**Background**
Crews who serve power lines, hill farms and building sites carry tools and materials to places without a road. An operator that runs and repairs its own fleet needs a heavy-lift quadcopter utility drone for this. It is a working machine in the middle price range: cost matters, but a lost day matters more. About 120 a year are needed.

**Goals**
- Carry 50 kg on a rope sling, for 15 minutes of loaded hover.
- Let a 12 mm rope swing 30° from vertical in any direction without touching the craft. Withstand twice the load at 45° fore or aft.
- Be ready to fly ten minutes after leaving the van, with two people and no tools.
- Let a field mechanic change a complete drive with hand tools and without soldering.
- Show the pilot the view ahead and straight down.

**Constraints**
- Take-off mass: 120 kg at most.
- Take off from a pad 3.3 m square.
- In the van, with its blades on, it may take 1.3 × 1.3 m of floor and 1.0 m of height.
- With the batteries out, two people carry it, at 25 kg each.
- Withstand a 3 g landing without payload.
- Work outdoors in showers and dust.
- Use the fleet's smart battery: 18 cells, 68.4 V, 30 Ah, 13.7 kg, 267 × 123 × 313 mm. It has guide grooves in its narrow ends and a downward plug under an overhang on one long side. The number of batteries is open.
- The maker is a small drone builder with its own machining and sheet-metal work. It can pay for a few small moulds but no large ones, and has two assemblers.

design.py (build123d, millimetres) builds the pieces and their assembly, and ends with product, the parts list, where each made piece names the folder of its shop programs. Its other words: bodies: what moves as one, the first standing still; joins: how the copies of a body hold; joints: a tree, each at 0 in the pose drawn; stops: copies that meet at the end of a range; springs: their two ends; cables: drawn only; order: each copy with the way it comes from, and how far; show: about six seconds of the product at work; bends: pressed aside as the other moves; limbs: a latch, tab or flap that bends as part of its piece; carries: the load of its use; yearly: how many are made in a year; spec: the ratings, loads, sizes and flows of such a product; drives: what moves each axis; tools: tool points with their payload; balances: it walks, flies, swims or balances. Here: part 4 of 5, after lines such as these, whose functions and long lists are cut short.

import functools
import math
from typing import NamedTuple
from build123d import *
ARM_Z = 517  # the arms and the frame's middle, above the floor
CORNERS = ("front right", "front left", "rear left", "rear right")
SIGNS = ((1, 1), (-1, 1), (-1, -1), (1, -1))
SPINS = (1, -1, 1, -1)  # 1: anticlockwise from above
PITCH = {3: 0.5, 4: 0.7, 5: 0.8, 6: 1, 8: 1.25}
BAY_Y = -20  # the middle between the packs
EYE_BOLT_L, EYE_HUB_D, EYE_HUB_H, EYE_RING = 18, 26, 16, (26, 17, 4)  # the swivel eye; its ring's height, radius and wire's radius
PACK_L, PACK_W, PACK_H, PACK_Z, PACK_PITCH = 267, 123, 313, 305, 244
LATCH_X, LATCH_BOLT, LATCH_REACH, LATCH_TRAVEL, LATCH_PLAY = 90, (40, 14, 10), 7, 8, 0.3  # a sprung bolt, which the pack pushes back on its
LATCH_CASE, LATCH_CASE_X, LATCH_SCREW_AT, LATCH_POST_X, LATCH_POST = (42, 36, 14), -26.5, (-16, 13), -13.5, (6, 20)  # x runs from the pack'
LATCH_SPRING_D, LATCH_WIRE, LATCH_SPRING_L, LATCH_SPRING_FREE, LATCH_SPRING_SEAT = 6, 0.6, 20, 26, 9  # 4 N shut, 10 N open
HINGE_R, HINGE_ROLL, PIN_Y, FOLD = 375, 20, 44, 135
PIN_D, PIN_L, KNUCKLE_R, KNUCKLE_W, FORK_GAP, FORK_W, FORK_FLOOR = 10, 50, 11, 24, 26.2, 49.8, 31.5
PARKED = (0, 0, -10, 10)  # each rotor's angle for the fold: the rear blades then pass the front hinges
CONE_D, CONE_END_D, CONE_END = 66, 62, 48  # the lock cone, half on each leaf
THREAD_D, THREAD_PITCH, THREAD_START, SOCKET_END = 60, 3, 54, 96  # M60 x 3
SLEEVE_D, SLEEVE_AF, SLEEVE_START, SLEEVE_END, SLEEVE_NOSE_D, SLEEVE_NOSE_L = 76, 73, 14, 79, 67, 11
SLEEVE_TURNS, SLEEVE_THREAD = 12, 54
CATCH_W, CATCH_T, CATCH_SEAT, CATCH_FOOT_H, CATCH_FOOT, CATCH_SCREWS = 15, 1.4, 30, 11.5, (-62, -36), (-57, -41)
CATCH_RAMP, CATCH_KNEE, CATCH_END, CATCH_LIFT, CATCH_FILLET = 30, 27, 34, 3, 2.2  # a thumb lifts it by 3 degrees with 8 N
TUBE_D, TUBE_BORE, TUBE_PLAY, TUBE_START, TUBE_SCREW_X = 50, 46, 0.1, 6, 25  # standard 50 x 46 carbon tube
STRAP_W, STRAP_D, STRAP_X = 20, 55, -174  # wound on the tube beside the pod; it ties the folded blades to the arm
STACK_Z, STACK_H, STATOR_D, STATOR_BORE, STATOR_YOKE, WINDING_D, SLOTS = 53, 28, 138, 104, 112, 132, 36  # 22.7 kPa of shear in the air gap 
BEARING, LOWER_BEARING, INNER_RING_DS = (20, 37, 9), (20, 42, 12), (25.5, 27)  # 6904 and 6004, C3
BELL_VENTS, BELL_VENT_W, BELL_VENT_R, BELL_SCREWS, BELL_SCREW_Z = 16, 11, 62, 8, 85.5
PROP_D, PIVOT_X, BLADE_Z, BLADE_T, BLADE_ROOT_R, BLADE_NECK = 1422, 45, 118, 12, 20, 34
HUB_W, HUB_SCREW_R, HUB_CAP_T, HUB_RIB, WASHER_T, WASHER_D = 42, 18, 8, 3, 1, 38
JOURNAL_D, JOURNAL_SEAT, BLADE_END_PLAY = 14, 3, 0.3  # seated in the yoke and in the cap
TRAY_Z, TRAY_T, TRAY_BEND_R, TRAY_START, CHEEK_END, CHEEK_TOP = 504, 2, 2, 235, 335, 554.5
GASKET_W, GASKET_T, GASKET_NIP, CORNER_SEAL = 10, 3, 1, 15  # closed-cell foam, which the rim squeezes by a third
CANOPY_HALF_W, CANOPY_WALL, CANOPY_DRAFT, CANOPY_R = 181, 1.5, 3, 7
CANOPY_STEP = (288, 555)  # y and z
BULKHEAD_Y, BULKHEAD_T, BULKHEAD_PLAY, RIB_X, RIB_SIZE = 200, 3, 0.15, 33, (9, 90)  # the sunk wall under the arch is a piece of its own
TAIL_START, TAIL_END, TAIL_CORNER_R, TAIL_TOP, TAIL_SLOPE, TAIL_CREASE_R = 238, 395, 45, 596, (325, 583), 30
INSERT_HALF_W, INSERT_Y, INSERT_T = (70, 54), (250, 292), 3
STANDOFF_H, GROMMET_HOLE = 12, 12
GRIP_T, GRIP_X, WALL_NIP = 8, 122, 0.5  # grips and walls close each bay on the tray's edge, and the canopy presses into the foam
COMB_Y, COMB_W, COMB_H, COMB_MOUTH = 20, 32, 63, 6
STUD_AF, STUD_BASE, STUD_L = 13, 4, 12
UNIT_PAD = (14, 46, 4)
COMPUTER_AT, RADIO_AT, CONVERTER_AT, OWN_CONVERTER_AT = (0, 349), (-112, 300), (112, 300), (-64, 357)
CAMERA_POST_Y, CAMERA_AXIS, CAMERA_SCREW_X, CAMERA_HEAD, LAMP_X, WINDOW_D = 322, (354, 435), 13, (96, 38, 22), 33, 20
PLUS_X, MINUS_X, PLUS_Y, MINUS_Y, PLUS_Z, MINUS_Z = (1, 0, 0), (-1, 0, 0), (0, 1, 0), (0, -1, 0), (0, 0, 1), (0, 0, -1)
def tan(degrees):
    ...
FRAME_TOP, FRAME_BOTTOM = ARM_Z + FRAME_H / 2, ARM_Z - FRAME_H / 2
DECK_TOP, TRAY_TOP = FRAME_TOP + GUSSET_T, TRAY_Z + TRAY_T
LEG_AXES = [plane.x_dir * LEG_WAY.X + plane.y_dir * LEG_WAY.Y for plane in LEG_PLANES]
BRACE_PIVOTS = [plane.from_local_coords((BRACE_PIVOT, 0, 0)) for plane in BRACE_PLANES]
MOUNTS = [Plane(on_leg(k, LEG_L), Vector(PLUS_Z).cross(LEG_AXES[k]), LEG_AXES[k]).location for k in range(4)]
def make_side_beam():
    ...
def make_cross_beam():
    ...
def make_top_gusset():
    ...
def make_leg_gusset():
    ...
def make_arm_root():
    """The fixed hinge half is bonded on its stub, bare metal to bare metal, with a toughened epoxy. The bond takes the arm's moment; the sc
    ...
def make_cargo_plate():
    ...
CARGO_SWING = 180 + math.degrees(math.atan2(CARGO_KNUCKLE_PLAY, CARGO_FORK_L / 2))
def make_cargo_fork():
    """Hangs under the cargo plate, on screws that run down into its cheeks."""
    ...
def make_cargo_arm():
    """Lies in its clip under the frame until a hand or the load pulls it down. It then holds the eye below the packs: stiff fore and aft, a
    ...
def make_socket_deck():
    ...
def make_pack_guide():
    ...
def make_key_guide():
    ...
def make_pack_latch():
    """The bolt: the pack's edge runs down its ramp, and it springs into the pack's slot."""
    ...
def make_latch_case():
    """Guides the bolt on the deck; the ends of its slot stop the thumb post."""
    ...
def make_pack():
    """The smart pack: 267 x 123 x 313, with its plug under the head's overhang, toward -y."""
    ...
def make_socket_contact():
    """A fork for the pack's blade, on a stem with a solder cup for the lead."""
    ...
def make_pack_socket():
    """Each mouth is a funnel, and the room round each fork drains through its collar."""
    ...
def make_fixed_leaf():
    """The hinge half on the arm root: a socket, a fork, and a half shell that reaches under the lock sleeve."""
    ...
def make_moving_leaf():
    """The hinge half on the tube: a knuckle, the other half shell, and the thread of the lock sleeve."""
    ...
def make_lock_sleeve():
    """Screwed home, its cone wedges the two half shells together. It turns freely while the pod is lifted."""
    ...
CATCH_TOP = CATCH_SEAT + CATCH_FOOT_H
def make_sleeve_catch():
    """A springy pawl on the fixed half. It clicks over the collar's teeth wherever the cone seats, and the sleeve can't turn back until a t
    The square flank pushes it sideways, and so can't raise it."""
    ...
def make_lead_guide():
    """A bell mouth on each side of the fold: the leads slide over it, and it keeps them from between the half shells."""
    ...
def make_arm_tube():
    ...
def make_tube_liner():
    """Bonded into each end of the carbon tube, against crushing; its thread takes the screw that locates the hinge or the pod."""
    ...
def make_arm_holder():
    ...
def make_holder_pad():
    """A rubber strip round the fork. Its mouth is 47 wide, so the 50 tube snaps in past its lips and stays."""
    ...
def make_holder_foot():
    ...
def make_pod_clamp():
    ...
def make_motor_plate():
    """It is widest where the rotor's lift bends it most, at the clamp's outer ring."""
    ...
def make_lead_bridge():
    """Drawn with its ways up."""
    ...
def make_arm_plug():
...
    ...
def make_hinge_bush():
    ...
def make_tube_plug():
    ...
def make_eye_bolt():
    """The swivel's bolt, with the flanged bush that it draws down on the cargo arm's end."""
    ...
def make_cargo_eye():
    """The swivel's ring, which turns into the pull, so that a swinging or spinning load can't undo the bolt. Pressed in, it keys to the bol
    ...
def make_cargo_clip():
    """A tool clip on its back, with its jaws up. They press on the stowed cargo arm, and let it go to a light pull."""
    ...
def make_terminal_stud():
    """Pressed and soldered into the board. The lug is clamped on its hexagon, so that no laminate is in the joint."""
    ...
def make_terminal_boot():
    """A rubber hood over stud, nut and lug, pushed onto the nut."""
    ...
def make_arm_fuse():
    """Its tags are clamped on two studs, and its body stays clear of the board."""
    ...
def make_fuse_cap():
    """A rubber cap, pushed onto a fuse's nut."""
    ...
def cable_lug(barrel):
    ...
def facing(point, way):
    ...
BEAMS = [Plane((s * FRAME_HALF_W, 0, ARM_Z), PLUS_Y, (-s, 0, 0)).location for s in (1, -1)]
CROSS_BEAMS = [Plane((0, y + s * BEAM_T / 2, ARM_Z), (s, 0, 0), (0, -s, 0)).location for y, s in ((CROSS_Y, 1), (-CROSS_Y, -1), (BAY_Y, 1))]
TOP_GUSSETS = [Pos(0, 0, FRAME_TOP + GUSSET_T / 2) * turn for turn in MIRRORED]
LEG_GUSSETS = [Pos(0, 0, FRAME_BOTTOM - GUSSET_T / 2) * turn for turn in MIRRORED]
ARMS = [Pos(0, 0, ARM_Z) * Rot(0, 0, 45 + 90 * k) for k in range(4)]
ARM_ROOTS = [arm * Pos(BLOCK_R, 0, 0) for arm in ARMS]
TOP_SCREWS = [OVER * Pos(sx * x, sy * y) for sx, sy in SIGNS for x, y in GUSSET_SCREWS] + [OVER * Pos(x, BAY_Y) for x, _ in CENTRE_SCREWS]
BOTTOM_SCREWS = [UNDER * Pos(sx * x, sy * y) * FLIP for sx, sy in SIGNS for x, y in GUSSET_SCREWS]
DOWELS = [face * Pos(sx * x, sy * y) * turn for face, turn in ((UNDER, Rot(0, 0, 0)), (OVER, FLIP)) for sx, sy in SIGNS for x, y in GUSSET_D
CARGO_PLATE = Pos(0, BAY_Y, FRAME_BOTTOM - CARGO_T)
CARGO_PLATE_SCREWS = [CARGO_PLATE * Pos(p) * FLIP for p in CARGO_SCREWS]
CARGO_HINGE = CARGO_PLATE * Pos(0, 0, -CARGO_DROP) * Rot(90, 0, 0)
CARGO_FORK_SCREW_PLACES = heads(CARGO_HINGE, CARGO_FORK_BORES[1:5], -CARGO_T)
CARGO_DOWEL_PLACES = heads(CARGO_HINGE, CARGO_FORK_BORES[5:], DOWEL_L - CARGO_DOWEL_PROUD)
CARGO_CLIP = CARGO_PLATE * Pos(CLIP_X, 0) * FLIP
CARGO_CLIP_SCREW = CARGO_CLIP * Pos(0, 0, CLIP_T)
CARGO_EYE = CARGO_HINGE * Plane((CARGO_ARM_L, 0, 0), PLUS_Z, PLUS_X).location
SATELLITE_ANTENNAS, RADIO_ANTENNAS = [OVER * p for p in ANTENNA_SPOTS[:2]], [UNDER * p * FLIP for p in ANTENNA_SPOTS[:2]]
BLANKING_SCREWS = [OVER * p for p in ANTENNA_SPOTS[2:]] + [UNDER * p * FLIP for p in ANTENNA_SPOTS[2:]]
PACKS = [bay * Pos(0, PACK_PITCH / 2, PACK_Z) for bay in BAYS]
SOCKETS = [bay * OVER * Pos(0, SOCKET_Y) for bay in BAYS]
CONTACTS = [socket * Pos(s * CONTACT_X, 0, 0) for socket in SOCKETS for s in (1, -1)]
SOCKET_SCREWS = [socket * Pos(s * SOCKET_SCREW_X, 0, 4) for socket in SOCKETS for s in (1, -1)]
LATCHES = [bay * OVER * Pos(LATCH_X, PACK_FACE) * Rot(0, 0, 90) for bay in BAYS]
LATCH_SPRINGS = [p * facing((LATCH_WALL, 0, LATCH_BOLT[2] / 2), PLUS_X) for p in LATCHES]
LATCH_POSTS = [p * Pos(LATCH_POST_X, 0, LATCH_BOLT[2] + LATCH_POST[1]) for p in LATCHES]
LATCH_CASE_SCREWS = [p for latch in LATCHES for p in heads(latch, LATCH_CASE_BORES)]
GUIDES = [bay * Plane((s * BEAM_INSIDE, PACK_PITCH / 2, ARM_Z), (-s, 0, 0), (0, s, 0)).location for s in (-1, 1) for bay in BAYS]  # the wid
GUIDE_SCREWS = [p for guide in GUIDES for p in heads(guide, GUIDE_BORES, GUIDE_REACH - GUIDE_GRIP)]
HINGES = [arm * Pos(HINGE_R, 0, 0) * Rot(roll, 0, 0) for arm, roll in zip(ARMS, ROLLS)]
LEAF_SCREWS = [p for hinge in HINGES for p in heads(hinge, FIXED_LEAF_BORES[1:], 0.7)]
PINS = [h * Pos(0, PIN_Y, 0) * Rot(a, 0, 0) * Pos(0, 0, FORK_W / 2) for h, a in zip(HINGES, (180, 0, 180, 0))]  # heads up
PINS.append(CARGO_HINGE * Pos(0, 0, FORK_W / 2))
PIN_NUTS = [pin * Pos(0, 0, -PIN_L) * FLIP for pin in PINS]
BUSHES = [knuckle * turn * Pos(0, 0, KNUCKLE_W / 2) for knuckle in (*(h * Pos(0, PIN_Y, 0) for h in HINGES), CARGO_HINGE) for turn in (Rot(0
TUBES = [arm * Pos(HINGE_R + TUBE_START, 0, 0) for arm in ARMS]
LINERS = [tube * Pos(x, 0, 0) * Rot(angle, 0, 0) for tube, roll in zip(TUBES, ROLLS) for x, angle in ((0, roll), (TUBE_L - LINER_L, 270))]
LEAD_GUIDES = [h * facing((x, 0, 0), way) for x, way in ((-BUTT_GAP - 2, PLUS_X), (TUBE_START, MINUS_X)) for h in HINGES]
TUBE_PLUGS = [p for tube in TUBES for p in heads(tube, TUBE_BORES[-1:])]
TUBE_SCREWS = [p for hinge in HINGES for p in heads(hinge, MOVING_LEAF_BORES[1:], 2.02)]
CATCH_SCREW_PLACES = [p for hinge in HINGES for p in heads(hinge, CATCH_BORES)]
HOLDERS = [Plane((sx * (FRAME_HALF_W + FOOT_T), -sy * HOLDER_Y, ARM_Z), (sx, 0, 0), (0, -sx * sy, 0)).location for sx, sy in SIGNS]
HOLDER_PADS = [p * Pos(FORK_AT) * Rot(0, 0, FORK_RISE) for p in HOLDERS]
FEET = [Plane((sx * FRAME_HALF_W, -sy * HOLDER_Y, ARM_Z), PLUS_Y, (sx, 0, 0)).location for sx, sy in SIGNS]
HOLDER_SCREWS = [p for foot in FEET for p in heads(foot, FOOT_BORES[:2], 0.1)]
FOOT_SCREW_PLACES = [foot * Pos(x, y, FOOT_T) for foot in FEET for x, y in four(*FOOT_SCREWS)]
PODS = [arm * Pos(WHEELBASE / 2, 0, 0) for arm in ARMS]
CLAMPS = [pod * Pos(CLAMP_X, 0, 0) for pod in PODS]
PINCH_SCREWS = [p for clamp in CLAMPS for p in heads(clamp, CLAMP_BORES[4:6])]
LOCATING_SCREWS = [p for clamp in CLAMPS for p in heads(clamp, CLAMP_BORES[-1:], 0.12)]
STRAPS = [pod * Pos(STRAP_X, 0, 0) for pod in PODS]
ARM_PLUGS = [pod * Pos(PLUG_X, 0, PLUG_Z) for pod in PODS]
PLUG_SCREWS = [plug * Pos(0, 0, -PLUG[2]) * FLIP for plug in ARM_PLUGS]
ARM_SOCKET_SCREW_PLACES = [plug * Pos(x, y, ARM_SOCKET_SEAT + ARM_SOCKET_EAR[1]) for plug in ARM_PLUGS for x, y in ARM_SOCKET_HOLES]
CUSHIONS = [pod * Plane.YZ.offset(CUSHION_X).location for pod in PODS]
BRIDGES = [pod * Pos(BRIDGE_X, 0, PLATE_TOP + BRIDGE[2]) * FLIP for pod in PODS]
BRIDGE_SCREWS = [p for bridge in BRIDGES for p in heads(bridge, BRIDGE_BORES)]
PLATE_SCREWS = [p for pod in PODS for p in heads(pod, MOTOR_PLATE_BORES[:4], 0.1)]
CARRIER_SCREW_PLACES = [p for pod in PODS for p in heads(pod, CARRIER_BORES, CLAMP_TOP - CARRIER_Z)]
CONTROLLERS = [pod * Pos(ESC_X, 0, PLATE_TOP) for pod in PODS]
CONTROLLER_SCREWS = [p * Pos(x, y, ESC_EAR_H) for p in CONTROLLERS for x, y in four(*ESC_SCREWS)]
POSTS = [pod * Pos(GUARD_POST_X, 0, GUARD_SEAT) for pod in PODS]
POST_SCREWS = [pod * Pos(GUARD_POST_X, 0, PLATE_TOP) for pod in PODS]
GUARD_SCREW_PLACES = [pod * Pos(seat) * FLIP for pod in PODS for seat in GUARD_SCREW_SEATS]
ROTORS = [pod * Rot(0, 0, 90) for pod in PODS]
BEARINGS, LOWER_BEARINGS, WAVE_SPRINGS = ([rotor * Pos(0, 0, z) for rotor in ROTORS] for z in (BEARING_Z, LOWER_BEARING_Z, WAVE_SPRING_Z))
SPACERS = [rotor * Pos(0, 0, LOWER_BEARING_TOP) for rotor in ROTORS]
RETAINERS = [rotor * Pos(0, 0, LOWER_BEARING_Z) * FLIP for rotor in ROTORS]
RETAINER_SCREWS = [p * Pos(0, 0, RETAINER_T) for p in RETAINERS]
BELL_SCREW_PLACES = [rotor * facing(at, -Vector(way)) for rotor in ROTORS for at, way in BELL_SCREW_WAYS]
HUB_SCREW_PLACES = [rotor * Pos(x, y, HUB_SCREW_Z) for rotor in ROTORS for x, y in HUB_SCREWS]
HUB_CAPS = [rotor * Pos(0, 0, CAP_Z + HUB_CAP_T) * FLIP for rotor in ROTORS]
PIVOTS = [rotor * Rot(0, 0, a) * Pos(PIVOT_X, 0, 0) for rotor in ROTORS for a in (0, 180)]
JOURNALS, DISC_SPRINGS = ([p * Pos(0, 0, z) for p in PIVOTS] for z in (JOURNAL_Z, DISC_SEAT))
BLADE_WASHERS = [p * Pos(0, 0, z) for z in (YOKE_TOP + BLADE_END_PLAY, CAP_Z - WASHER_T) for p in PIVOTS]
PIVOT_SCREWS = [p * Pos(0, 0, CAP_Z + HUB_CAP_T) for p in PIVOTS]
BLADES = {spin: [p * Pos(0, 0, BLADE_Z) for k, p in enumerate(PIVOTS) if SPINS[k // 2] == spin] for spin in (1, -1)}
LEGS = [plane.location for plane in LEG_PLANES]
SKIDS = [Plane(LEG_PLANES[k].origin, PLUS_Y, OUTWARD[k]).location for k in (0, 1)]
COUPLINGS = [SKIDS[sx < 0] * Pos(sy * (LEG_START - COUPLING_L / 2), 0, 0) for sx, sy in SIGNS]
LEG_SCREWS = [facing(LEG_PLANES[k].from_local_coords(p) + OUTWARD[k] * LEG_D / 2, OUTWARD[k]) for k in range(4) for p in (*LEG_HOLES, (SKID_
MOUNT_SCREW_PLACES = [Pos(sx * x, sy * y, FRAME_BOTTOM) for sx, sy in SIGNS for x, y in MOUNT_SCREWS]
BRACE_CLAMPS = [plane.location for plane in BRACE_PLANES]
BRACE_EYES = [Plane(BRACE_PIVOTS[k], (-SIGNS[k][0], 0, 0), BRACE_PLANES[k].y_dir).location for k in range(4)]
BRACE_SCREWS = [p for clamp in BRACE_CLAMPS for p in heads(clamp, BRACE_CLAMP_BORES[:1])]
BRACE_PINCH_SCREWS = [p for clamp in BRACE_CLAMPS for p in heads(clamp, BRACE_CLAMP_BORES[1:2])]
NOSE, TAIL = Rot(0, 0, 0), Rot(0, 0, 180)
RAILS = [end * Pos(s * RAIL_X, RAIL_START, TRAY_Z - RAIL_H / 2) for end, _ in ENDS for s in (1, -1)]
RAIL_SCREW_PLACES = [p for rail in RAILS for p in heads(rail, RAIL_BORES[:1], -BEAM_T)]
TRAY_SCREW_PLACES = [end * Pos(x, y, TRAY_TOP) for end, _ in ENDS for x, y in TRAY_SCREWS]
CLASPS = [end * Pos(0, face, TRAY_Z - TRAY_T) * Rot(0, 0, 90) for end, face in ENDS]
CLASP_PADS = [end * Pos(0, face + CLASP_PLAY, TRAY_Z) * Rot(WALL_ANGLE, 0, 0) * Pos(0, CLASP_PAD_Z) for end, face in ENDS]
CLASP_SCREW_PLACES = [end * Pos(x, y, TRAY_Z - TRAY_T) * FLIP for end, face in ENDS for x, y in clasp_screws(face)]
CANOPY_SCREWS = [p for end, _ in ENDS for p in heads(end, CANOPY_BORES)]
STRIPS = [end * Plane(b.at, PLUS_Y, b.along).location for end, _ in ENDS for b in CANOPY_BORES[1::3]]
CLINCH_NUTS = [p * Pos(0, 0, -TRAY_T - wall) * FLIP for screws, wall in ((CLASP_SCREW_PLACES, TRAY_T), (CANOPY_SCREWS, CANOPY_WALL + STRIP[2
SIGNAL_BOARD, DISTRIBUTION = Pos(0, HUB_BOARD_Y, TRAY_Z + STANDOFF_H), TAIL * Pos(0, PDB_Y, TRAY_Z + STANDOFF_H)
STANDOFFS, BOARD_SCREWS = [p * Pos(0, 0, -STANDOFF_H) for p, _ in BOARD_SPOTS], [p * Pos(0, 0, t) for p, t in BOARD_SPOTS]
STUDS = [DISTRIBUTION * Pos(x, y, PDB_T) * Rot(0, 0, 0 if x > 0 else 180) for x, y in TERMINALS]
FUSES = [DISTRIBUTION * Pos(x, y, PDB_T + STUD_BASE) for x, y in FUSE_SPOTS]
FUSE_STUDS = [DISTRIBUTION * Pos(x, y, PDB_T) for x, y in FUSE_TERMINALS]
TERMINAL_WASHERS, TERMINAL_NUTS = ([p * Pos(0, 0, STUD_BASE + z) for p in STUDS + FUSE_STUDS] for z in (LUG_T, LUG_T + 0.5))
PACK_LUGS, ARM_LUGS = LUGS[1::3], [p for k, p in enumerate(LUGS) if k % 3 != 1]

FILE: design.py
COMPUTER, RADIO, CONVERTER, OWN_CONVERTER = (Pos(x, y, TRAY_TOP + UNIT_PAD[2]) for x, y in (COMPUTER_AT, RADIO_AT, CONVERTER_AT, OWN_CONVERTER_AT))
UNIT_PADS = [unit * Pos(s * x, 0, -UNIT_PAD[2]) for unit, x in ((COMPUTER, 28), (RADIO, 17), (CONVERTER, 17), (OWN_CONVERTER, 11)) for s in (1, -1)]
WALL_Y = NOSE_WALL.origin.Y
CORD_GRIPS = [Plane((0, -WALL_Y, 0), (s, 0, 0), (0, -s, 0)).location for s in (1, -1)]
SEAL_X = CANOPY_HALF_W - CANOPY_WALL - TRAY_T - (CANOPY_STEP[1] - GRIP_T - TRAY_Z) * tan(CANOPY_DRAFT)  # on the cheek's inner face
CORNER_SEALS = [TAIL * Pos(x, TRAY_START + GRIP_T, CANOPY_STEP[1] + WALL_NIP) for x in (SEAL_X, CORNER_SEAL - SEAL_X)]
LEAD_COMBS = [Plane((0, COMB_Y, 0), (s, 0, 0), (0, -s, 0)).location for s in (1, -1)]
RIBS = [Plane((s * RIB_X, BULKHEAD_Y - BULKHEAD_T, CANOPY_STEP[1]), MINUS_Y, MINUS_X).location for s in (1, -1)]
CAMERA = Pos(0, *CAMERA_AXIS)
CAMERA_WINDOWS = [CAMERA * facing((x, 9 + CAMERA_HEAD[2], 0), PLUS_Y) for x in (-LAMP_X, 0, LAMP_X)]
CAMERA_SCREWS = [Pos(s * CAMERA_SCREW_X, CAMERA_POST_Y, TRAY_TOP) for s in (1, -1)]

# Sockets on the boards, in each board's own coordinates
SIGNAL_SOCKETS = {"front right": (47, -19), "rear right": (27, -19), "front pack": (9, -19), "rear pack": (-9, -19), "rear left": (-27, -19), "front left": (-47, -19),
                  "supply": (48, 19), "throttles": (27, 19), "buses": (1, 19), "camera": (-22, 19), "radio": (-42, 19)}
AUXILIARY_X = 39  # one on each side of the distribution board


def copies(places, piece):
    return [place * piece for place in places]


if __name__ == "__main__":
    assembly = Compound(children=[
        *copies(BEAMS, make_side_beam()),  # Side beam
        *copies(CROSS_BEAMS, make_cross_beam()),  # Cross beam
        *copies(ARM_ROOTS, make_arm_root()),  # Arm root
        *copies(TOP_GUSSETS, make_top_gusset()),  # Top gusset
        *copies(LEG_GUSSETS, make_leg_gusset()),  # Leg gusset
        *copies(TOP_SCREWS + BOTTOM_SCREWS + MOUNT_SCREW_PLACES, button_screw(6, 16)),  # Frame screw, thread lock
        *copies(DOWELS + CARGO_DOWEL_PLACES, make_dowel()),  # Frame dowel
        *copies(BLANKING_SCREWS, button_screw(6, 10)),  # Blanking screw, thread lock
        CARGO_PLATE * make_cargo_plate(),  # Cargo plate-1
        *copies(CARGO_PLATE_SCREWS + CARGO_FORK_SCREW_PLACES, button_screw(6, 20)),  # Cargo screw, thread lock
        CARGO_HINGE * make_cargo_fork(),  # Cargo fork-1
        CARGO_HINGE * make_cargo_arm(),  # Cargo arm-1
        CARGO_CLIP * make_cargo_clip(),  # Cargo clip-1
        CARGO_CLIP_SCREW * button_screw(4, 8),  # Cargo clip screw, thread lock-1
        CARGO_EYE * make_eye_bolt(),  # Cargo eye bolt, thread lock-1
        CARGO_EYE * make_cargo_eye(),  # Cargo eye-1
        Pos(0, BAY_Y, FRAME_TOP) * make_socket_deck(),  # Socket deck-1
        *copies(SOCKETS, make_pack_socket()),  # Battery socket
        *copies(CONTACTS, make_socket_contact()),  # Battery contact
        *copies(SOCKET_SCREWS, button_screw(4, 8)),  # Socket screw, thread lock
        *copies(GUIDES[:2], make_pack_guide()),  # Battery guide
        *copies(GUIDES[2:], make_key_guide()),  # Battery key guide
        *copies(GUIDE_SCREWS, cap_screw(5, 30)),  # Guide screw, thread lock
        *copies(LATCHES, make_pack_latch()),  # Battery latch
        *copies(LATCHES, make_latch_case()),  # Latch case
        *copies(LATCH_SPRINGS, plain_tube(LATCH_SPRING_D, LATCH_SPRING_D - 2 * LATCH_WIRE, LATCH_SPRING_L)),  # Latch spring
        *copies(LATCH_POSTS, shoulder_screw(*LATCH_POST, 5, 9.5, 10, 4.5)),  # Latch post, thread lock
        *copies(LATCH_CASE_SCREWS, button_screw(4, 20)),  # Latch screw, thread lock
        *copies(PACKS, make_pack()),  # Battery pack
        *copies(HINGES, make_fixed_leaf()),  # Fixed hinge half
        *copies(LEAF_SCREWS, sunk_screw(5, 12)),  # Hinge screw, thread lock
        *copies(HINGES, make_moving_leaf()),  # Moving hinge half
        *copies(BUSHES, make_hinge_bush()),  # Hinge bush
        *copies(PINS, shoulder_screw(PIN_D, PIN_L, 8, 13, 16, 7)),  # Hinge pin
        *copies(PIN_NUTS, hex_nut(8)),  # Hinge nut
        *copies(HINGES, make_lock_sleeve()),  # Lock sleeve
        *copies(HINGES, make_sleeve_catch()),  # Sleeve catch
        *copies(CATCH_SCREW_PLACES, button_screw(4, 16)),  # Catch screw, thread lock
        *copies(LEAD_GUIDES, make_lead_guide()),  # Lead guide
        *copies(TUBES, make_arm_tube()),  # Arm tube
        *copies(LINERS, make_tube_liner()),  # Tube liner
        *copies(TUBE_SCREWS, sunk_screw(4, 14)),  # Tube screw, thread lock
        *copies(TUBE_PLUGS, make_tube_plug()),  # Tube plug
        *copies(STRAPS, plain_tube(STRAP_D, TUBE_D, STRAP_W, Axis.X)),  # Blade strap
        *copies(ARM_PLUGS, make_arm_plug()),  # Arm plug
        *copies(PLUG_SCREWS, cap_screw(4, 35)),  # Plug screw, nylon patch lock
        *copies(ARM_PLUGS, make_arm_socket()),  # Arm socket
        *copies(ARM_SOCKET_SCREW_PLACES, button_screw(3, 10)),  # Arm socket screw, thread lock
        *copies(CUSHIONS, make_plug_cushion()),  # Plug cushion
        *copies(HOLDERS, make_arm_holder()),  # Arm holder
        *copies(HOLDER_PADS, make_holder_pad()),  # Holder pad
        *copies(FEET, make_holder_foot()),  # Holder foot

        *copies(HOLDER_SCREWS, sunk_screw(5, 20)),  # Holder screw
        *copies(FOOT_SCREW_PLACES, button_screw(5, 16)),  # Foot screw, thread lock
        *copies(CLAMPS, make_pod_clamp()),  # Pod clamp
        *copies(PINCH_SCREWS, cap_screw(5, 16)),  # Clamp screw, thread lock
        *copies(LOCATING_SCREWS, sunk_screw(4, 20)),  # Pod locating screw, thread lock
        *copies(PODS, make_motor_plate()),  # Motor plate
        *copies(PLATE_SCREWS, sunk_screw(5, 20)),  # Plate screw, thread lock
        *copies(CONTROLLERS, make_speed_controller()),  # Speed controller
        *copies(CONTROLLER_SCREWS, cap_screw(4, 30)),  # Controller screw, thread lock
        *copies(BRIDGES, make_lead_bridge()),  # Lead bridge
        *copies(BRIDGE_SCREWS, button_screw(4, 16)),  # Bridge screw, thread lock
        *copies(PODS, make_guard_bowl()),  # Pod guard
        *copies(PODS, make_guard_shroud()),  # Pod shroud
        *copies(POSTS, make_guard_post()),  # Guard post
        *copies(POST_SCREWS, button_screw(6, 20)),  # Post screw, thread lock
        *copies(GUARD_SCREW_PLACES, button_screw(4, 8)),  # Guard screw, nylon patch lock
        *copies(PODS, make_stator_carrier()),  # Stator carrier
        *copies(CARRIER_SCREW_PLACES, button_screw(5, 16)),  # Carrier screw, thread lock
        *copies(PODS, make_stator_stack()),  # Motor stator
        *copies(PODS, make_stator_windings()),  # Motor windings
        *copies(BEARINGS, plain_tube(BEARING[1], INNER_RING_DS[0] + 0.5, BEARING[2])),  # Motor bearing outer ring
        *copies(BEARINGS, plain_tube(INNER_RING_DS[0], BEARING[0], BEARING[2])),  # Motor bearing inner ring
        *copies(LOWER_BEARINGS, plain_tube(LOWER_BEARING[1], INNER_RING_DS[1] + 0.5, LOWER_BEARING[2])),  # Lower motor bearing outer ring
        *copies(LOWER_BEARINGS, plain_tube(INNER_RING_DS[1], LOWER_BEARING[0], LOWER_BEARING[2])),  # Lower motor bearing inner ring
        *copies(WAVE_SPRINGS, make_wave_spring()),  # Bearing wave spring
        *copies(SPACERS, make_bearing_spacer()),  # Bearing spacer
        *copies(ROTORS, make_motor_shaft()),  # Motor shaft
        *copies(RETAINERS, make_shaft_retainer()),  # Shaft retainer
        *copies(RETAINER_SCREWS, button_screw(8, 20)),  # Retainer screw, thread lock
        *copies(ROTORS, make_motor_bell()),  # Motor bell
        *copies(ROTORS, make_magnet_ring()),  # Motor magnet ring
        *copies(BELL_SCREW_PLACES, button_screw(3, 6)),  # Bell screw, thread lock
        *copies(ROTORS, make_hub_yoke()),  # Hub yoke
        *copies(HUB_SCREW_PLACES, cap_screw(6, 20)),  # Hub screw, thread lock
        *copies(JOURNALS, make_blade_journal()),  # Hub journal
        *copies(DISC_SPRINGS, make_disc_spring()),  # Hub disc spring
        *copies(BLADE_WASHERS, plain_tube(WASHER_D, JOURNAL_D + 0.2, WASHER_T)),  # Hub washer
        *copies(BLADES[1], make_ccw_blade()),  # Propeller blade CCW
        *copies(BLADES[-1], make_cw_blade()),  # Propeller blade CW
        *copies(HUB_CAPS, make_hub_cap()),  # Hub cap
        *copies(PIVOT_SCREWS, button_screw(8, 35)),  # Pivot screw, thread lock
        *copies(LEGS, make_leg()),  # Leg
        *copies(LEGS, make_foot_sleeve()),  # Foot sleeve
        *copies(SKIDS, make_skid()),  # Skid
        *copies(COUPLINGS, make_skid_coupling()),  # Skid coupling
        *copies(MOUNTS, make_leg_mount()),  # Leg mount
        *copies(LEG_SCREWS, button_screw(4, 8)),  # Leg screw, thread lock
        *copies(BRACE_CLAMPS, make_brace_clamp()),  # Brace clamp
        *copies(BRACE_PINCH_SCREWS, button_screw(4, 12)),  # Brace clamp screw, thread lock
        *copies(BRACE_EYES, make_brace_eye()),  # Brace eye
        *copies(BRACE_SCREWS, button_screw(5, 16)),  # Brace screw, thread lock
        Pos(0, BRACE_PIVOTS[0].Y, BRACE_PIVOTS[0].Z) * make_front_brace(),  # Front brace-1
        Pos(0, BRACE_PIVOTS[3].Y, BRACE_PIVOTS[3].Z) * make_rear_brace(),  # Rear brace-1
        *copies(RAILS, make_tray_rail()),  # Tray rail
        *copies(RAIL_SCREW_PLACES, button_screw(6, 40)),  # Rail screw, thread lock
        NOSE * make_nose_tray(),  # Nose tray-1
        TAIL * make_tail_tray(),  # Tail tray-1
        *copies(TRAY_SCREW_PLACES + CAMERA_SCREWS, button_screw(4, 8)),  # Tray screw, thread lock
        *copies(CLINCH_NUTS, make_clinch_nut()),  # Clinch nut
        *copies(STANDOFFS, plain_tube(STANDOFF_HOLE, 3, STANDOFF_H)),  # Standoff
        SIGNAL_BOARD * make_signal_board(),  # Signal board-1
        DISTRIBUTION * make_distribution_board(),  # Distribution board-1
        *copies(BOARD_SCREWS, button_screw(3, 6)),  # Board screw, thread lock
        *copies(PACK_LUGS, cable_lug(9)),  # Battery lead lug
        *copies(ARM_LUGS, cable_lug(7.5)),  # Arm lead lug
        *copies(STUDS + FUSE_STUDS, make_terminal_stud()),  # Terminal stud
        *copies(TERMINAL_WASHERS, plain_tube(12, 6.4, 0.5)),  # Terminal spring washer
        *copies(TERMINAL_NUTS, hex_nut(6)),  # Terminal nut
        *copies(STUDS, make_terminal_boot()),  # Terminal boot
        *copies(FUSES, make_arm_fuse()),  # Arm fuse
        *copies(FUSE_STUDS, make_fuse_cap()),  # Fuse cap
        *copies(CORD_GRIPS, make_cord_grip()),  # Cord grip
        CORD_GRIPS[0] * make_tail_wall(),  # Tail bay wall-1
        NOSE_WALL.location * make_nose_wall(),  # Nose bay wall-1
        NOSE * Pos(0, 0, TRAY_TOP) * make_nose_gasket(),  # Nose gasket-1
        TAIL * Pos(0, 0, TRAY_TOP) * make_tail_gasket(),  # Tail gasket-1
        *copies(CORNER_SEALS, make_corner_seal()),  # Corner seal
        *copies(LEAD_COMBS, make_lead_comb()),  # Lead comb
        Pos(0, CAMERA_CABLE_Y, TRAY_TOP) * make_grommet(),  # Grommet-1
        *copies(UNIT_PADS, make_unit_pad()),  # Damping pad
        COMPUTER * make_flight_computer(),  # Flight computer-1
        RADIO * make_radio_receiver(),  # Radio receiver-1
        CONVERTER * make_power_module(),  # Power module-1
        OWN_CONVERTER * make_computer_module(),  # Computer power module-1
        *copies(SATELLITE_ANTENNAS, make_satellite_antenna()),  # Satellite antenna
        *copies(RADIO_ANTENNAS, make_radio_antenna()),  # Radio antenna
        CAMERA * make_camera_base(),  # Camera bracket-1
        CAMERA * make_camera_head(),  # Camera head-1
        *copies(CAMERA_WINDOWS, make_camera_window()),  # Camera window
        NOSE * make_nose_canopy(),  # Nose canopy-1
        BULKHEAD.location * make_nose_bulkhead(),  # Nose bulkhead-1
        *copies(RIBS, make_bulkhead_rib()),  # Bulkhead rib
        TAIL * make_tail_canopy(),  # Tail canopy-1
        TAIL * Pos(0, 0, TAIL_TOP - INSERT_T) * make_tail_insert(),  # Tail insert-1
        *copies(CLASPS, make_canopy_clasp()),  # Canopy clasp
        *copies(CLASP_PADS, make_clasp_pad()),  # Clasp pad
        *copies(STRIPS, make_canopy_strip()),  # Canopy strip
        *copies(CLASP_SCREW_PLACES + CANOPY_SCREWS, button_screw(4, 8)),  # Canopy screw, nylon patch lock
    ])


# ---------------------------------------------------------------- the product

BLACK, GUARD_BLACK, RED = "#2e2e30 anodised", "#303032 plastic", "#f01414 plastic"
AL6061, AL7075, AL5052 = "aluminium 6061-T6", "aluminium 7075-T6", "aluminium 5052-H32"
GUARD_PLASTIC, ACETAL, SHAFT_STEEL = "ASA", "acetal (POM)", "alloy steel 42CrMo4"


def made(name, material, finish=BLACK, **more):
    return {name: {"folder": name.lower().replace(" ", "_"), "material": material, "finish": finish, **more}}


def bought(name, what, finish="stainless steel", **more):
    return {name: {"bought": what, "finish": finish, **more}}


def thread(male, d, start, end, pitch=None):
    return {"male": male, "d": d, "pitch": pitch or PITCH[d], "from": list(start), "to": list(end)}


def named(piece, numbers):
    return [f"{piece}-{n + 1}" for n in numbers]


def share(piece, k, count=1):
    """The copies of a piece that belong to the k-th of several like assemblies."""
    return named(piece, range(k * count, (k + 1) * count))


def one(piece, k=0):
    return f"{piece}-{k + 1}"


def spot(place, point=(0, 0, 0)):
    return [round(v, 3) for v in (place * Pos(point)).position]


def heading(place, way=PLUS_Z):
    return [round(v, 5) for v in ((place * Pos(tuple(way))).position - place.position).normalized()]


def put(names, way, travel=40):
    return {"put": [names] if isinstance(names, str) else names, "from": [round(v, 5) for v in way], "travel": travel}


def first(names):
    return {"put": [names] if isinstance(names, str) else names}


def driven(piece, places, numbers=None, start=0, travel=35):
    """Screws, each driven along its own axis; those that point the same way go in one step."""
    steps = {}
    for n in range(len(places)) if numbers is None else numbers:
        steps.setdefault(tuple(v + 0 for v in heading(places[n])), []).append(one(piece, start + n))
    return [put(names, way, travel) for way, names in steps.items()]


def of(k, count):
    return range(k * count, (k + 1) * count)


def group(name, steps, way, travel):
    return [{"group": name, "steps": steps}, put("@" + name, way, travel)]


def blade(n):
    """The n-th of the eight blades, two to a rotor."""
    return one("Propeller blade CCW" if SPINS[n // 2] > 0 else "Propeller blade CW", n // 4 * 2 + n % 2)


def blade_joint(n):
    return f"{CORNERS[n // 2]} blade {'ab'[n % 2]}"


STATOR = "outrunner stator 138 x 28, 36 slots, 45 rpm/V, 68.4 V, sensorless"
BLADE_SOCKET = "battery blade socket 100 V 300 A, two floating poles and CAN contacts, finger-safe, anti-spark"
ARM_CONNECTOR = "100 V 200 A, two poles and five signal pins, keyed, locked by an M4 screw"
UPPER_BALLS, LOWER_BALLS = "ball bearing 6904-2RS C3, 20 x 37 x 9", "ball bearing 6004-2RS C3, 20 x 42 x 12"
SWIVEL_EYE = "swivel eye bolt M8 x 18, 300 kg in any direction"
CAMERA_UNIT = "FPV camera with two lamps and tilt servo with potentiometer, 12 V 8 W"
STUD = [thread(True, 6, (0, 0, -10), (0, 0, 0))]
PIECES = {
    **made("Side beam", AL6061), **made("Cross beam", AL6061), **made("Arm root", AL6061), **made("Top gusset", AL6061), **made("Leg gusset", AL6061),
    **made("Cargo plate", AL6061), **made("Socket deck", AL6061), **made("Battery guide", ACETAL, "black plastic"), **made("Battery key guide", ACETAL, "black plastic"),
    **made("Battery latch", "stainless steel 303", "stainless steel"), **made("Latch case", AL6061), **made("Latch spring", "stainless steel 304", "stainless steel"),
    **made("Fixed hinge half", AL7075), **made("Moving hinge half", AL7075, threads=[thread(True, THREAD_D, (THREAD_START, 0, 0), (SOCKET_END, 0, 0), THREAD_PITCH)]),
    **made("Lock sleeve", AL7075, threads=[thread(False, THREAD_D, (SLEEVE_THREAD, 0, 0), (SLEEVE_END, 0, 0), THREAD_PITCH)]), **made("Tube liner", AL6061, "aluminium"),
    **made("Sleeve catch", AL7075), **made("Lead guide", ACETAL, "black plastic"), **made("Lead bridge", ACETAL, "black plastic"), **made("Plug cushion", "foam", "grey foam"),
    **made("Arm holder", "PA6", "#1e1e20 plastic"), **made("Holder pad", "rubber EPDM", "black rubber"), **made("Holder foot", AL6061),
    **made("Pod clamp", AL6061), **made("Motor plate", AL7075), **made("Guard post", AL6061), **made("Pod guard", GUARD_PLASTIC, GUARD_BLACK), **made("Pod shroud", GUARD_PLASTIC, GUARD_BLACK),
    **made("Stator carrier", AL6061), **made("Bearing spacer", "stainless steel 303", "stainless steel"), **made("Motor shaft", SHAFT_STEEL, "zinc steel"),
    **made("Shaft retainer", SHAFT_STEEL, "zinc steel"), **made("Motor bell", AL6061), **made("Hub yoke", AL7075), **made("Hub cap", AL7075),
    **made("Hub journal", "stainless steel 303", "stainless steel"),
    **made("Leg", AL6061), **made("Skid", AL6061), **made("Skid coupling", AL6061), **made("Leg mount", AL7075),
    **made("Brace clamp", AL6061), **made("Brace eye", AL6061), **made("Front brace", AL6061), **made("Rear brace", AL6061),
    **made("Tray rail", AL6061), **made("Nose tray", AL5052), **made("Tail tray", AL5052), **made("Canopy clasp", AL5052), **made("Canopy strip", "rubber EPDM", "#303032 rubber"),
    **made("Nose canopy", "ASA", RED), **made("Tail canopy", "ASA", RED), **made("Nose bulkhead", "ASA", RED), **made("Bulkhead rib", "ASA", RED),
    **made("Tail insert", "rubber EPDM", "#303032 rubber"), **made("Cord grip", "rubber EPDM", "black rubber"), **made("Lead comb", "rubber EPDM", "black rubber"),
    **made("Clasp pad", "foam", "grey foam"), **made("Damping pad", "foam", "grey foam"), **made("Nose bay wall", "foam", "black foam"), **made("Tail bay wall", "foam", "black foam"),
    **made("Signal board", "FR4", "green"), **made("Distribution board", "FR4", "green"),
    **made("Nose gasket", "foam", "black foam"), **made("Tail gasket", "foam", "black foam"), **made("Corner seal", "foam", "black foam"),
    **made("Cargo fork", AL6061), **made("Cargo arm", AL6061),
    **bought("Battery pack", "smart lithium battery pack 18S 68.4 V 30 Ah with protection board, fuse, thermistors and CAN", "#585a50 plastic", material="PC-ABS case, lithium cells", grams=13700),
    **bought("Battery socket", BLADE_SOCKET, "black plastic", material="PA6-GF30 V0", grams=70), **bought("Battery contact", BLADE_SOCKET, "copper", material="copper, silver-plated", grams=28),
    **bought("Arm tube", "carbon fibre tube 50 x 46, cut to length and drilled", "#3a3a3d paint", material="carbon fibre epoxy", grams=295),
    **bought("Motor stator", STATOR, "steel", material="laminated silicon steel", grams=773), **bought("Motor windings", STATOR, "copper", material="copper, varnished", grams=432),
    **bought("Motor magnet ring", "outrunner rotor ring 148 x 40, 42 neodymium magnets", "#404043 paint", material="steel ring with neodymium magnets", grams=486),
    # Balls and rubber seals are drawn with the outer rings
    **bought("Motor bearing outer ring", UPPER_BALLS, "steel", material="bearing steel", grams=25), **bought("Motor bearing inner ring", UPPER_BALLS, "steel", material="bearing steel", grams=12),
    **bought("Lower motor bearing outer ring", LOWER_BALLS, "steel", material="bearing steel", grams=48), **bought("Lower motor bearing inner ring", LOWER_BALLS, "steel", material="bearing steel", grams=21),
    **bought("Bearing wave spring", "wave spring washer for bearing 6904, 36.6 x 31 x 0.4, 60 N", "bright steel", material="spring steel", grams=0.95, flexible=True),
    **bought("Speed controller", "potted brushless speed controller 18S 100 V 200 A, PWM and CAN", BLACK, material="aluminium", grams=390),
    **bought("Propeller blade CCW", "folding propeller blade 56 x 20 CCW", "#3c3c3e plastic", material="carbon-filled nylon", grams=270),
    **bought("Propeller blade CW", "folding propeller blade 56 x 20 CW", "#3c3c3e plastic", material="carbon-filled nylon", grams=270),
    **bought("Hub washer", "thrust washer 14.2 x 38 x 1, cotton phenolic laminate", "black plastic", material="phenolic laminate", grams=1.3),
    **bought("Hub disc spring", "disc spring DIN 2093 C, 31.5 x 16.3 x 0.8, 630 N, stainless", material="stainless spring steel 301", grams=3.6),
    **bought("Foot sleeve", "foam grip tube 44 x 24, closed-cell EPDM, cut to 185", "#2c2c2e rubber", material="foam", grams=38),
    **bought("Blade strap", "hook-and-loop strap 20 x 600", "#3a3a3d fabric", material="fabric", grams=5),
    **bought("Tube plug", "blanking plug for a 5 mm hole", "black plastic", material="LDPE", grams=0.1),
    **bought("Arm plug", f"elbow cable plug {ARM_CONNECTOR}", "black plastic", material="PA6-GF30 V0", grams=18),
    **bought("Arm socket", f"elbow panel socket {ARM_CONNECTOR}", "black plastic", material="PA6-GF30 V0", grams=24, threads=[thread(False, 4, *((0, 0, z) for z in PLUG_THREAD))]),
    **bought("Frame dowel", "slotted spring pin ISO 8752 6 x 14, heavy duty, stainless", material="stainless spring steel 301", grams=1.8),
    **bought("Grommet", "closed rubber grommet for a 12 mm hole, 12 x 8, 2 mm panel", "black rubber", material="rubber", grams=1, flexible=True),
    **bought("Hinge bush", "flanged composite bush 10 x 12 x 9, flange 18", "bronze", material="bronze with PTFE lining", grams=3.3),
    **bought("Hinge pin", "shoulder screw 10 x 50, M8, ISO 7379, stainless", material="stainless steel", grams=45, threads=[thread(True, 8, (0, 0, -PIN_L - 13), (0, 0, -PIN_L))]),
    **bought("Latch post, thread lock", "shoulder screw 6 x 20, M5, ISO 7379, stainless", material="stainless steel", grams=8, threads=[thread(True, 5, (0, 0, -LATCH_POST[1] - 9.5), (0, 0, -LATCH_POST[1]))]),
    **bought("Cargo eye bolt, thread lock", SWIVEL_EYE, material="stainless steel", grams=28, threads=[thread(True, 8, (0, 0, -EYE_BOLT_L), (0, 0, 0))]),
    **bought("Cargo eye", SWIVEL_EYE, material="stainless steel", grams=72),
    **bought("Cargo clip", "spring tool clip for 25 to 28 mm, 15 wide, stainless", material="stainless spring steel 301", grams=10, flexible=True),
    **bought("Terminal stud", "press-in solder terminal with M6 x 12 stud, 250 A", "tin", material="brass, tinned", grams=8, threads=[thread(True, 6, (0, 0, STUD_BASE), (0, 0, STUD_BASE + STUD_L))]),
    **bought("Terminal boot", "insulating boot for an M6 stud and lug", "black rubber", material="silicone", grams=3.5),
    **bought("Arm fuse", "bolt-down fuse 160 A 150 V DC, 42 between M6 studs", "#d8d8d8 plastic", material="copper, tinned, in a ceramic case", grams=20),
    **bought("Fuse cap", "insulating cap for an M6 nut", "black rubber", material="silicone", grams=1.2),
    **bought("Battery lead lug", "bare ring terminal 25 mm2, M6", "tin", material="copper, tinned", grams=7), **bought("Arm lead lug", "bare ring terminal 16 mm2, M6", "tin", material="copper, tinned", grams=5),
    **bought("Flight computer", "flight controller with inertial sensors, barometer, dual RTK receiver and two diode-isolated supply inputs, 12 V 6 W", "#b0b2b4 paint", material="aluminium", grams=125),
    **bought("Radio receiver", "radio control and video link 2.4 GHz, 12 V 6 W, external antennas", BLACK, material="aluminium", grams=85),
    **bought("Power module", "potted DC converter 40-100 V to 12 V 5 A", "aluminium", material="aluminium", grams=120),
    **bought("Computer power module", "potted DC converter 40-100 V to 12 V 2 A", "aluminium", material="aluminium", grams=55),
    **bought("Satellite antenna", "helical GNSS antenna, M6 stud with nylon patch", "#28282a plastic", material="ASA", grams=28, threads=STUD),
    **bought("Radio antenna", "whip antenna 2.4 GHz, M6 stud with nylon patch", "#28282a plastic", material="TPU", grams=12, threads=STUD),
    **bought("Camera bracket", CAMERA_UNIT, "black plastic", material="PA6-GF30", grams=55,
             threads=[thread(False, 4, (s * CAMERA_SCREW_X, y, z), (s * CAMERA_SCREW_X, y, z - 8)) for s in (1, -1) for y, z in [(CAMERA_POST_Y - CAMERA_AXIS[0], TRAY_Z - CAMERA_AXIS[1])]]),
    **bought("Camera head", CAMERA_UNIT, "black plastic", material="aluminium", grams=85), **bought("Camera window", "cover glass 20 x 2", "#d8d8d8 glass", material="glass", grams=1.5),
    **{name: {"bought": size, "finish": "stainless steel"} for size, names in {
        "ISO7380 M3x6": ("Bell screw, thread lock", "Board screw, thread lock"), "ISO7380 M4x8": ("Socket screw, thread lock", "Leg screw, thread lock", "Tray screw, thread lock", "Canopy screw, nylon patch lock", "Guard screw, nylon patch lock", "Cargo clip screw, thread lock"),
        "ISO7380 M3x10": ("Arm socket screw, thread lock",), "ISO4762 M4x35": ("Plug screw, nylon patch lock",), "ISO7380 M4x12": ("Brace clamp screw, thread lock",), "ISO7380 M4x16": ("Catch screw, thread lock", "Bridge screw, thread lock"),
        "ISO7380 M4x20": ("Latch screw, thread lock",), "ISO7380 M5x16": ("Foot screw, thread lock", "Carrier screw, thread lock", "Brace screw, thread lock"),
        "ISO7380 M6x10": ("Blanking screw, thread lock",), "ISO7380 M6x16": ("Frame screw, thread lock",), "ISO7380 M6x40": ("Rail screw, thread lock",),
        "ISO7380 M8x20": ("Retainer screw, thread lock",), "ISO7380 M8x35": ("Pivot screw, thread lock",), "ISO4762 M4x30": ("Controller screw, thread lock",), "ISO4762 M5x16": ("Clamp screw, thread lock",),
        "ISO4762 M5x30": ("Guide screw, thread lock",), "ISO4762 M6x20": ("Hub screw, thread lock",), "ISO10642 M4x14": ("Tube screw, thread lock",), "ISO10642 M5x12": ("Hinge screw, thread lock",),
        "ISO10642 M5x20": ("Holder screw", "Plate screw, thread lock"), "ISO7040 M6": ("Terminal nut",), "ISO7040 M8": ("Hinge nut",),
        "ISO10642 M4x20": ("Pod locating screw, thread lock",), "DIN137 M6": ("Terminal spring washer",), "ISO7380 M6x20": ("Post screw, thread lock", "Cargo screw, thread lock"),
        "CLINCH M4": ("Clinch nut",), "STANDOFF M3x12": ("Standoff",)}.items() for name in names}}

ARM_PIECES = {"Moving hinge half": 1, "Hinge bush": 2, "Arm tube": 1, "Tube liner": 2, "Tube screw, thread lock": 1, "Pod clamp": 1, "Clamp screw, thread lock": 2, "Motor plate": 1,
              "Plate screw, thread lock": 4, "Speed controller": 1, "Controller screw, thread lock": 4, "Pod guard": 1, "Pod shroud": 1, "Guard post": 1, "Post screw, thread lock": 1, "Guard screw, nylon patch lock": 3, "Stator carrier": 1,
              "Carrier screw, thread lock": 4, "Motor stator": 1, "Motor windings": 1, "Motor bearing outer ring": 1, "Lower motor bearing outer ring": 1, "Pod locating screw, thread lock": 1,
              "Tube plug": 1, "Blade strap": 1, "Arm plug": 1, "Arm socket": 1, "Plug cushion": 1, "Lead bridge": 1, "Bridge screw, thread lock": 2,
              "Plug screw, nylon patch lock": 1, "Arm socket screw, thread lock": 2, "Bearing wave spring": 1}
ROTOR_PIECES = {"Motor shaft": 1, "Motor bearing inner ring": 1, "Lower motor bearing inner ring": 1, "Bearing spacer": 1, "Shaft retainer": 1, "Retainer screw, thread lock": 1, "Motor bell": 1, "Motor magnet ring": 1,
                "Bell screw, thread lock": BELL_SCREWS, "Hub yoke": 1, "Hub screw, thread lock": 4, "Hub journal": 2, "Hub disc spring": 2, "Hub cap": 1, "Pivot screw, thread lock": 2}
BODIES, JOINS, JOINTS, STOPS, LIMBS, SPRINGS = {"frame": ["Side beam-1"]}, [], [], [], [], []

for k, corner in enumerate(CORNERS):
    BODIES[f"{corner} arm"] = [copy for piece, count in ARM_PIECES.items() for copy in share(piece, k, count)] + [one("Lead guide", k + 4)]
    BODIES[f"{corner} sleeve"] = [one("Lock sleeve", k)]
    BODIES[f"{corner} rotor"] = [copy for piece, count in ROTOR_PIECES.items() for copy in share(piece, k, count)] + share("Hub washer", k, 2) + share("Hub washer", k + 4, 2)
    JOINS += [
        [one("Fixed hinge half", k), one("Arm root", k), "glue"], [one("Arm tube", k), one("Moving hinge half", k), "glue"], *([liner, one("Arm tube", k), "glue"] for liner in share("Tube liner", k, 2)),
        *([bush, one("Moving hinge half", k), "press"] for bush in share("Hinge bush", k, 2)), [one("Pod clamp", k), one("Arm tube", k), "clamp"],
        [one("Lead guide", k), one("Fixed hinge half", k), "press"], [one("Lead guide", k + 4), one("Tube liner", 2 * k), "press"],
        [one("Tube plug", k), one("Arm tube", k), "press"], [one("Blade strap", k), one("Arm tube", k), "tie"],
        [one("Plug cushion", k), one("Tube liner", 2 * k + 1), "press"],
        [one("Pod shroud", k), one("Pod guard", k), "glue"], [one("Motor stator", k), one("Stator carrier", k), "glue"],
        [one("Lower motor bearing outer ring", k), one("Stator carrier", k), "glue"], [one("Motor bearing inner ring", k), one("Motor shaft", k), "press"],
        [one("Holder pad", k), one("Arm holder", k), "glue"], [one("Foot sleeve", k), one("Leg", k), "glue"], [one("Brace clamp", k), one("Leg", k), "clamp"],
        [one("Brace eye", k), "Front brace-1" if k < 2 else "Rear brace-1", "glue"]]
    seats = (one("Side beam", SIGNS[k][0] < 0), one("Cross beam", SIGNS[k][1] < 0), one("Arm root", k), one("Arm root", k))
    JOINS += [[dowel, seat, "press"] for face in (k, k + 4) for dowel, seat in zip(share("Frame dowel", face, 4), seats)]
    LIMBS.append({"name": f"{corner} catch", "of": one("Sleeve catch", k), "box": [[CATCH_FOOT[1] + CATCH_FILLET, -SLEEVE_D, -CATCH_W], [CATCH_END + 1, -CONE_D / 2, CATCH_W]],
                  "at": spot(HINGES[k], (CATCH_FOOT[1] + CATCH_FILLET, CATCH_T / 2 - CATCH_TOP, 0)), "axis": heading(HINGES[k], MINUS_Z), "range": [0, CATCH_LIFT]})
    JOINTS += [
        {"name": f"{corner} fold", "type": "hinge", "on": "frame", "moves": f"{corner} arm", "at": spot(HINGES[k], (0, PIN_Y, 0)), "axis": heading(HINGES[k]), "range": [0, FOLD],
         "after": {f"{corner} lock": 360 * SLEEVE_TURNS, f"{corner} rotor": PARKED[k], blade_joint(2 * k): 90, blade_joint(2 * k + 1): -90},
         "holds_by": [one("Lock sleeve", k), one("Fixed hinge half", k)]},  # the sleeve holds it open; folded, it is clipped in the holder's pad
        {"name": f"{corner} lock", "type": "screw", "on": f"{corner} arm", "moves": f"{corner} sleeve", "at": spot(HINGES[k]), "axis": heading(HINGES[k], PLUS_X), "pitch": THREAD_PITCH,
         "range": [0, 360 * (SOCKET_END - SLEEVE_THREAD + 3) / THREAD_PITCH], "comes_out": True, "after": {f"{corner} catch": CATCH_LIFT}, "holds_by": [one("Sleeve catch", k), one("Lock sleeve", k)]},
        {"name": f"{corner} rotor", "type": "hinge", "on": f"{corner} arm", "moves": f"{corner} rotor", "at": spot(PODS[k], (0, 0, STACK_Z)), "axis": list(PLUS_Z)}]
    STOPS += [{"joint": f"{corner} fold", "at": 0, "between": [one("Moving hinge half", k), one("Fixed hinge half", k)]},
              {"joint": f"{corner} fold", "at": FOLD, "between": [one("Arm tube", k), one("Holder pad", k)]},
              {"joint": f"{corner} lock", "at": 0, "between": [one("Lock sleeve", k), one("Fixed hinge half", k)]}]
    for n in of(k, 2):
        BODIES[blade_joint(n)] = [blade(n)]
        JOINTS.append({"name": blade_joint(n), "type": "hinge", "on": f"{corner} rotor", "moves": blade_joint(n), "at": spot(PIVOTS[n], (0, 0, BLADE_Z)), "axis": list(PLUS_Z),
                       "range": [-90, 90], "holds_by": [one("Hub washer", n), blade(n)]})  # the disc spring presses them together; spin pulls the blade straight
        STOPS += [{"joint": blade_joint(n), "at": end, "between": [blade(n), one("Hub yoke", k)]} for end in (-90, 90)]
for k, bay in enumerate(("front", "rear")):
    BODIES[f"{bay} battery"], BODIES[f"{bay} latch"] = [one("Battery pack", k)], [one("Battery latch", k), one("Latch post, thread lock", k)]
    JOINTS += [{"name": f"{bay} battery", "type": "slide", "on": "frame", "moves": f"{bay} battery", "at": spot(PACKS[k], (0, 0, ARM_Z - PACK_Z)), "axis": list(PLUS_Z),
                "range": [0, 290], "comes_out": True, "holds_by": "hand", "after": {f"{bay} latch": LATCH_TRAVEL}},  # by its handle on the way; seated, the guides carry it and the latch keeps it down
               {"name": f"{bay} latch", "type": "slide", "on": "frame", "moves": f"{bay} latch", "at": spot(LATCHES[k]), "axis": heading(LATCHES[k], MINUS_X), "range": [0, LATCH_TRAVEL]}]
    STOPS += [{"joint": f"{bay} battery", "at": 0, "between": [one("Battery pack", k), one("Battery guide", k)]},
              *({"joint": f"{bay} latch", "at": end, "between": [one("Latch post, thread lock", k), one("Latch case", k)]} for end in (0, LATCH_TRAVEL))]
    SPRINGS.append({"copy": one("Latch spring", k), "from": ["frame", spot(LATCH_SPRINGS[k])], "to": [f"{bay} latch", spot(LATCH_SPRINGS[k], (0, 0, LATCH_SPRING_L))]})
CARGO_BUSHES, CARGO_FORK_DOWELS = share("Hinge bush", len(HINGES), 2), named("Frame dowel", (len(DOWELS), len(DOWELS) + 1))
BODIES["cargo arm"], BODIES["cargo eye"] = ["Cargo arm-1", *CARGO_BUSHES, "Cargo eye bolt, thread lock-1"], ["Cargo eye-1"]
JOINS += [*([bush, "Cargo arm-1", "press"] for bush in CARGO_BUSHES), *([dowel, "Cargo fork-1", "press"] for dowel in CARGO_FORK_DOWELS)]
JOINTS += [{"name": "cargo swing", "type": "hinge", "on": "frame", "moves": "cargo arm", "at": spot(CARGO_HINGE), "axis": list(PLUS_Y), "range": [0, round(CARGO_SWING, 1)],
            "holds_by": "load"},  # stowed in its clip at 0; it carries the load hanging, about 90
           {"name": "cargo swivel", "type": "hinge", "on": "cargo arm", "moves": "cargo eye", "at": spot(CARGO_EYE), "axis": heading(CARGO_EYE), "holds_by": "load"}]
STOPS += [{"joint": "cargo swing", "at": 0, "between": ["Cargo arm-1", "Cargo clip-1"]}, {"joint": "cargo swing", "at": round(CARGO_SWING, 1), "between": ["Cargo arm-1", "Cargo fork-1"]}]
WINDOWS = named("Camera window", range(3))
BODIES["camera"] = ["Camera head-1", *WINDOWS]
JOINTS.append({"name": "camera tilt", "type": "hinge", "on": "frame", "moves": "camera", "at": spot(CAMERA), "axis": list(PLUS_X), "range": [-90, 15]})
TRAYS, UNITS = ("Nose tray-1", "Tail tray-1"), ("Flight computer-1", "Radio receiver-1", "Power module-1", "Computer power module-1")
TRAY_NUTS = [[*of(k, 2), *(len(CLASP_SCREW_PLACES) + n for n in of(k, len(CANOPY_BORES)))] for k in range(2)]
JOINS += [*([one("Clinch nut", n), tray, "press"] for tray, nuts in zip(TRAYS, TRAY_NUTS) for n in nuts), *([one("Standoff", n), TRAYS[n >= 4], "press"] for n in range(len(STANDOFFS))),
          *([one("Damping pad", n), other, "glue"] for n in range(len(UNIT_PADS)) for other in (TRAYS[0], UNITS[n // 2])), ["Tail insert-1", "Tail canopy-1", "glue"],
          ["Nose bulkhead-1", "Nose canopy-1", "glue"], *([rib, "Nose bulkhead-1", "glue"] for rib in named("Bulkhead rib", range(2))),
          *([grip, TRAYS[1], "glue"] for grip in [*named("Cord grip", range(2)), "Tail bay wall-1", "Tail gasket-1", *named("Corner seal", range(2))]),
          *([foam, TRAYS[0], "glue"] for foam in ("Nose bay wall-1", "Nose gasket-1")), *([window, "Camera head-1", "glue"] for window in WINDOWS),
          *(join for n in range(len(STUDS)) for join in ([one("Terminal stud", n), "Distribution board-1", "solder"], [one("Terminal boot", n), one("Terminal nut", n), "press"])),
          *(join for n in range(len(FUSE_STUDS)) for join in ([one("Terminal stud", len(STUDS) + n), "Distribution board-1", "solder"], [one("Fuse cap", n), one("Terminal nut", len(STUDS) + n), "press"])),
          *([one(soft, k), one(seat, k), "glue"] for soft, seat in (("Clasp pad", "Canopy clasp"), ("Lead comb", "Side beam")) for k in range(2))]


def gear_steps(front, rear):
    """One side of the landing gear: two legs on a skid."""
    steps = [first(one("Skid", front))]
    for k in (front, rear):
        along, up = (0, SIGNS[k][1], 0), LEG_AXES[k]
        steps += [put(one("Skid coupling", k), along, 60), *group(f"{CORNERS[k]} leg", [first(one("Leg", k)), {"put": [one("Foot sleeve", k)], "along": one("Leg", k)}], along, 60),
                  put(one("Brace clamp", k), up, 260), put(one("Leg mount", k), up, 60), *driven("Leg screw, thread lock", LEG_SCREWS, of(k, 3))]
    return steps


def arm_steps(k):
    """An arm from its hinge to its propeller."""
    corner, out = CORNERS[k], heading(ARMS[k], PLUS_X)
    inward = [-v for v in out]
    bearing = lambda name: [one(f"{name} outer ring", k), one(f"{name} inner ring", k)]
    tube = [first(one("Arm tube", k)), put(one("Tube liner", 2 * k), inward, 90), put(one("Tube liner", 2 * k + 1), out, 90), put(one("Moving hinge half", k), inward, 110),
            *driven("Tube screw, thread lock", TUBE_SCREWS, [k]), *driven("Hinge bush", BUSHES, of(k, 2), travel=15), put(one("Lead guide", k + 4), inward)]
    stator = [first(one("Stator carrier", k)), put([one("Motor stator", k), one("Motor windings", k)], PLUS_Z, 50), put(one("Bearing wave spring", k), PLUS_Z), put(bearing("Motor bearing"), PLUS_Z),
              put(one("Bearing spacer", k), MINUS_Z, 50), put(bearing("Lower motor bearing"), MINUS_Z)]
    rotor = [first(one("Motor shaft", k)), put(one("Motor bell", k), PLUS_Z), put(one("Hub yoke", k), PLUS_Z), *driven("Hub screw, thread lock", HUB_SCREW_PLACES, of(k, 4)),
             put(one("Motor magnet ring", k), MINUS_Z, 70), *driven("Bell screw, thread lock", BELL_SCREW_PLACES, of(k, BELL_SCREWS))]
    pod = [first(one("Pod clamp", k)), put(one("Motor plate", k), PLUS_Z), *driven("Plate screw, thread lock", PLATE_SCREWS, of(k, 4)), put(one("Guard post", k), MINUS_Z),
           *driven("Post screw, thread lock", POST_SCREWS, [k]), put([one("Speed controller", k), one("Arm socket", k)], PLUS_Z, 60),
           *driven("Controller screw, thread lock", CONTROLLER_SCREWS, of(k, 4), travel=50), *driven("Arm socket screw, thread lock", ARM_SOCKET_SCREW_PLACES, of(k, 2)),
           *group(f"{corner} stator", stator, PLUS_Z, 60), *driven("Carrier screw, thread lock", CARRIER_SCREW_PLACES, of(k, 4)),
           put(one("Lead bridge", k), PLUS_Z, 60), *driven("Bridge screw, thread lock", BRIDGE_SCREWS, of(k, 2), travel=60),
           *group(f"{corner} bell", rotor, PLUS_Z, 70), put(one("Shaft retainer", k), MINUS_Z), *driven("Retainer screw, thread lock", RETAINER_SCREWS, [k])]
    return [put(one("Fixed hinge half", k), out, 60), *driven("Hinge screw, thread lock", LEAF_SCREWS, of(k, 4), travel=15), put(one("Lead guide", k), out, 60), *group(f"{corner} tube", tube, out, 100),
            *driven("Hinge pin", PINS, [k], travel=70), *driven("Hinge nut", PIN_NUTS, [k], travel=20), put(one("Lock sleeve", k), out, 650),
            put(one("Sleeve catch", k), heading(HINGES[k], MINUS_Y), 15), *driven("Catch screw, thread lock", CATCH_SCREW_PLACES, of(k, 2), travel=20), *driven("Tube plug", TUBE_PLUGS, [k], travel=10),
            put(one("Plug cushion", k), out, 50), *group(f"{corner} pod", pod, out, 100), *driven("Pod locating screw, thread lock", LOCATING_SCREWS, [k]), *driven("Clamp screw, thread lock", PINCH_SCREWS, of(k, 2)),
            # The plug hangs on its leads at the tube's mouth, in reach from below while the guard is off.
            put(one("Arm plug", k), MINUS_Z), *driven("Plug screw, nylon patch lock", PLUG_SCREWS, [k], travel=45),
            *group(f"{corner} guard", [first(one("Pod guard", k)), put(one("Pod shroud", k), PLUS_Z)], MINUS_Z, 100), *driven("Guard screw, nylon patch lock", GUARD_SCREW_PLACES, of(k, 3)),
            {"put": [one("Blade strap", k)], "in_place": "wound"}]


def latch_steps(k):
    steps = [first(one("Latch case", k)), put(one("Latch spring", k), MINUS_Z, 15), put(one("Battery latch", k), heading(LATCHES[k], PLUS_X)), *driven("Latch post, thread lock", LATCH_POSTS, [k])]
    return [*group(f"latch {k + 1}", steps, PLUS_Z, 40), *driven("Latch screw, thread lock", LATCH_CASE_SCREWS, of(k, 2))]


def pack_step(k):
    """On its way down the pack pushes the latch back."""
    back = [LATCH_TRAVEL * v for v in heading(LATCHES[k], MINUS_X)]
    return {**put(one("Battery pack", k), PLUS_Z, 320), "aside": {one("Battery latch", k): back, one("Latch post, thread lock", k): back}}


def holder_steps(k):
    steps = [first(one("Arm holder", k)), put(one("Holder pad", k), heading(HOLDERS[k])), put(one("Holder foot", k), heading(FEET[k], MINUS_Z)), *driven("Holder screw", HOLDER_SCREWS, of(k, 2))]
    return [*group(f"{CORNERS[k]} holder", steps, heading(FEET[k]), 30), *driven("Foot screw, thread lock", FOOT_SCREW_PLACES, of(k, 4), travel=20)]
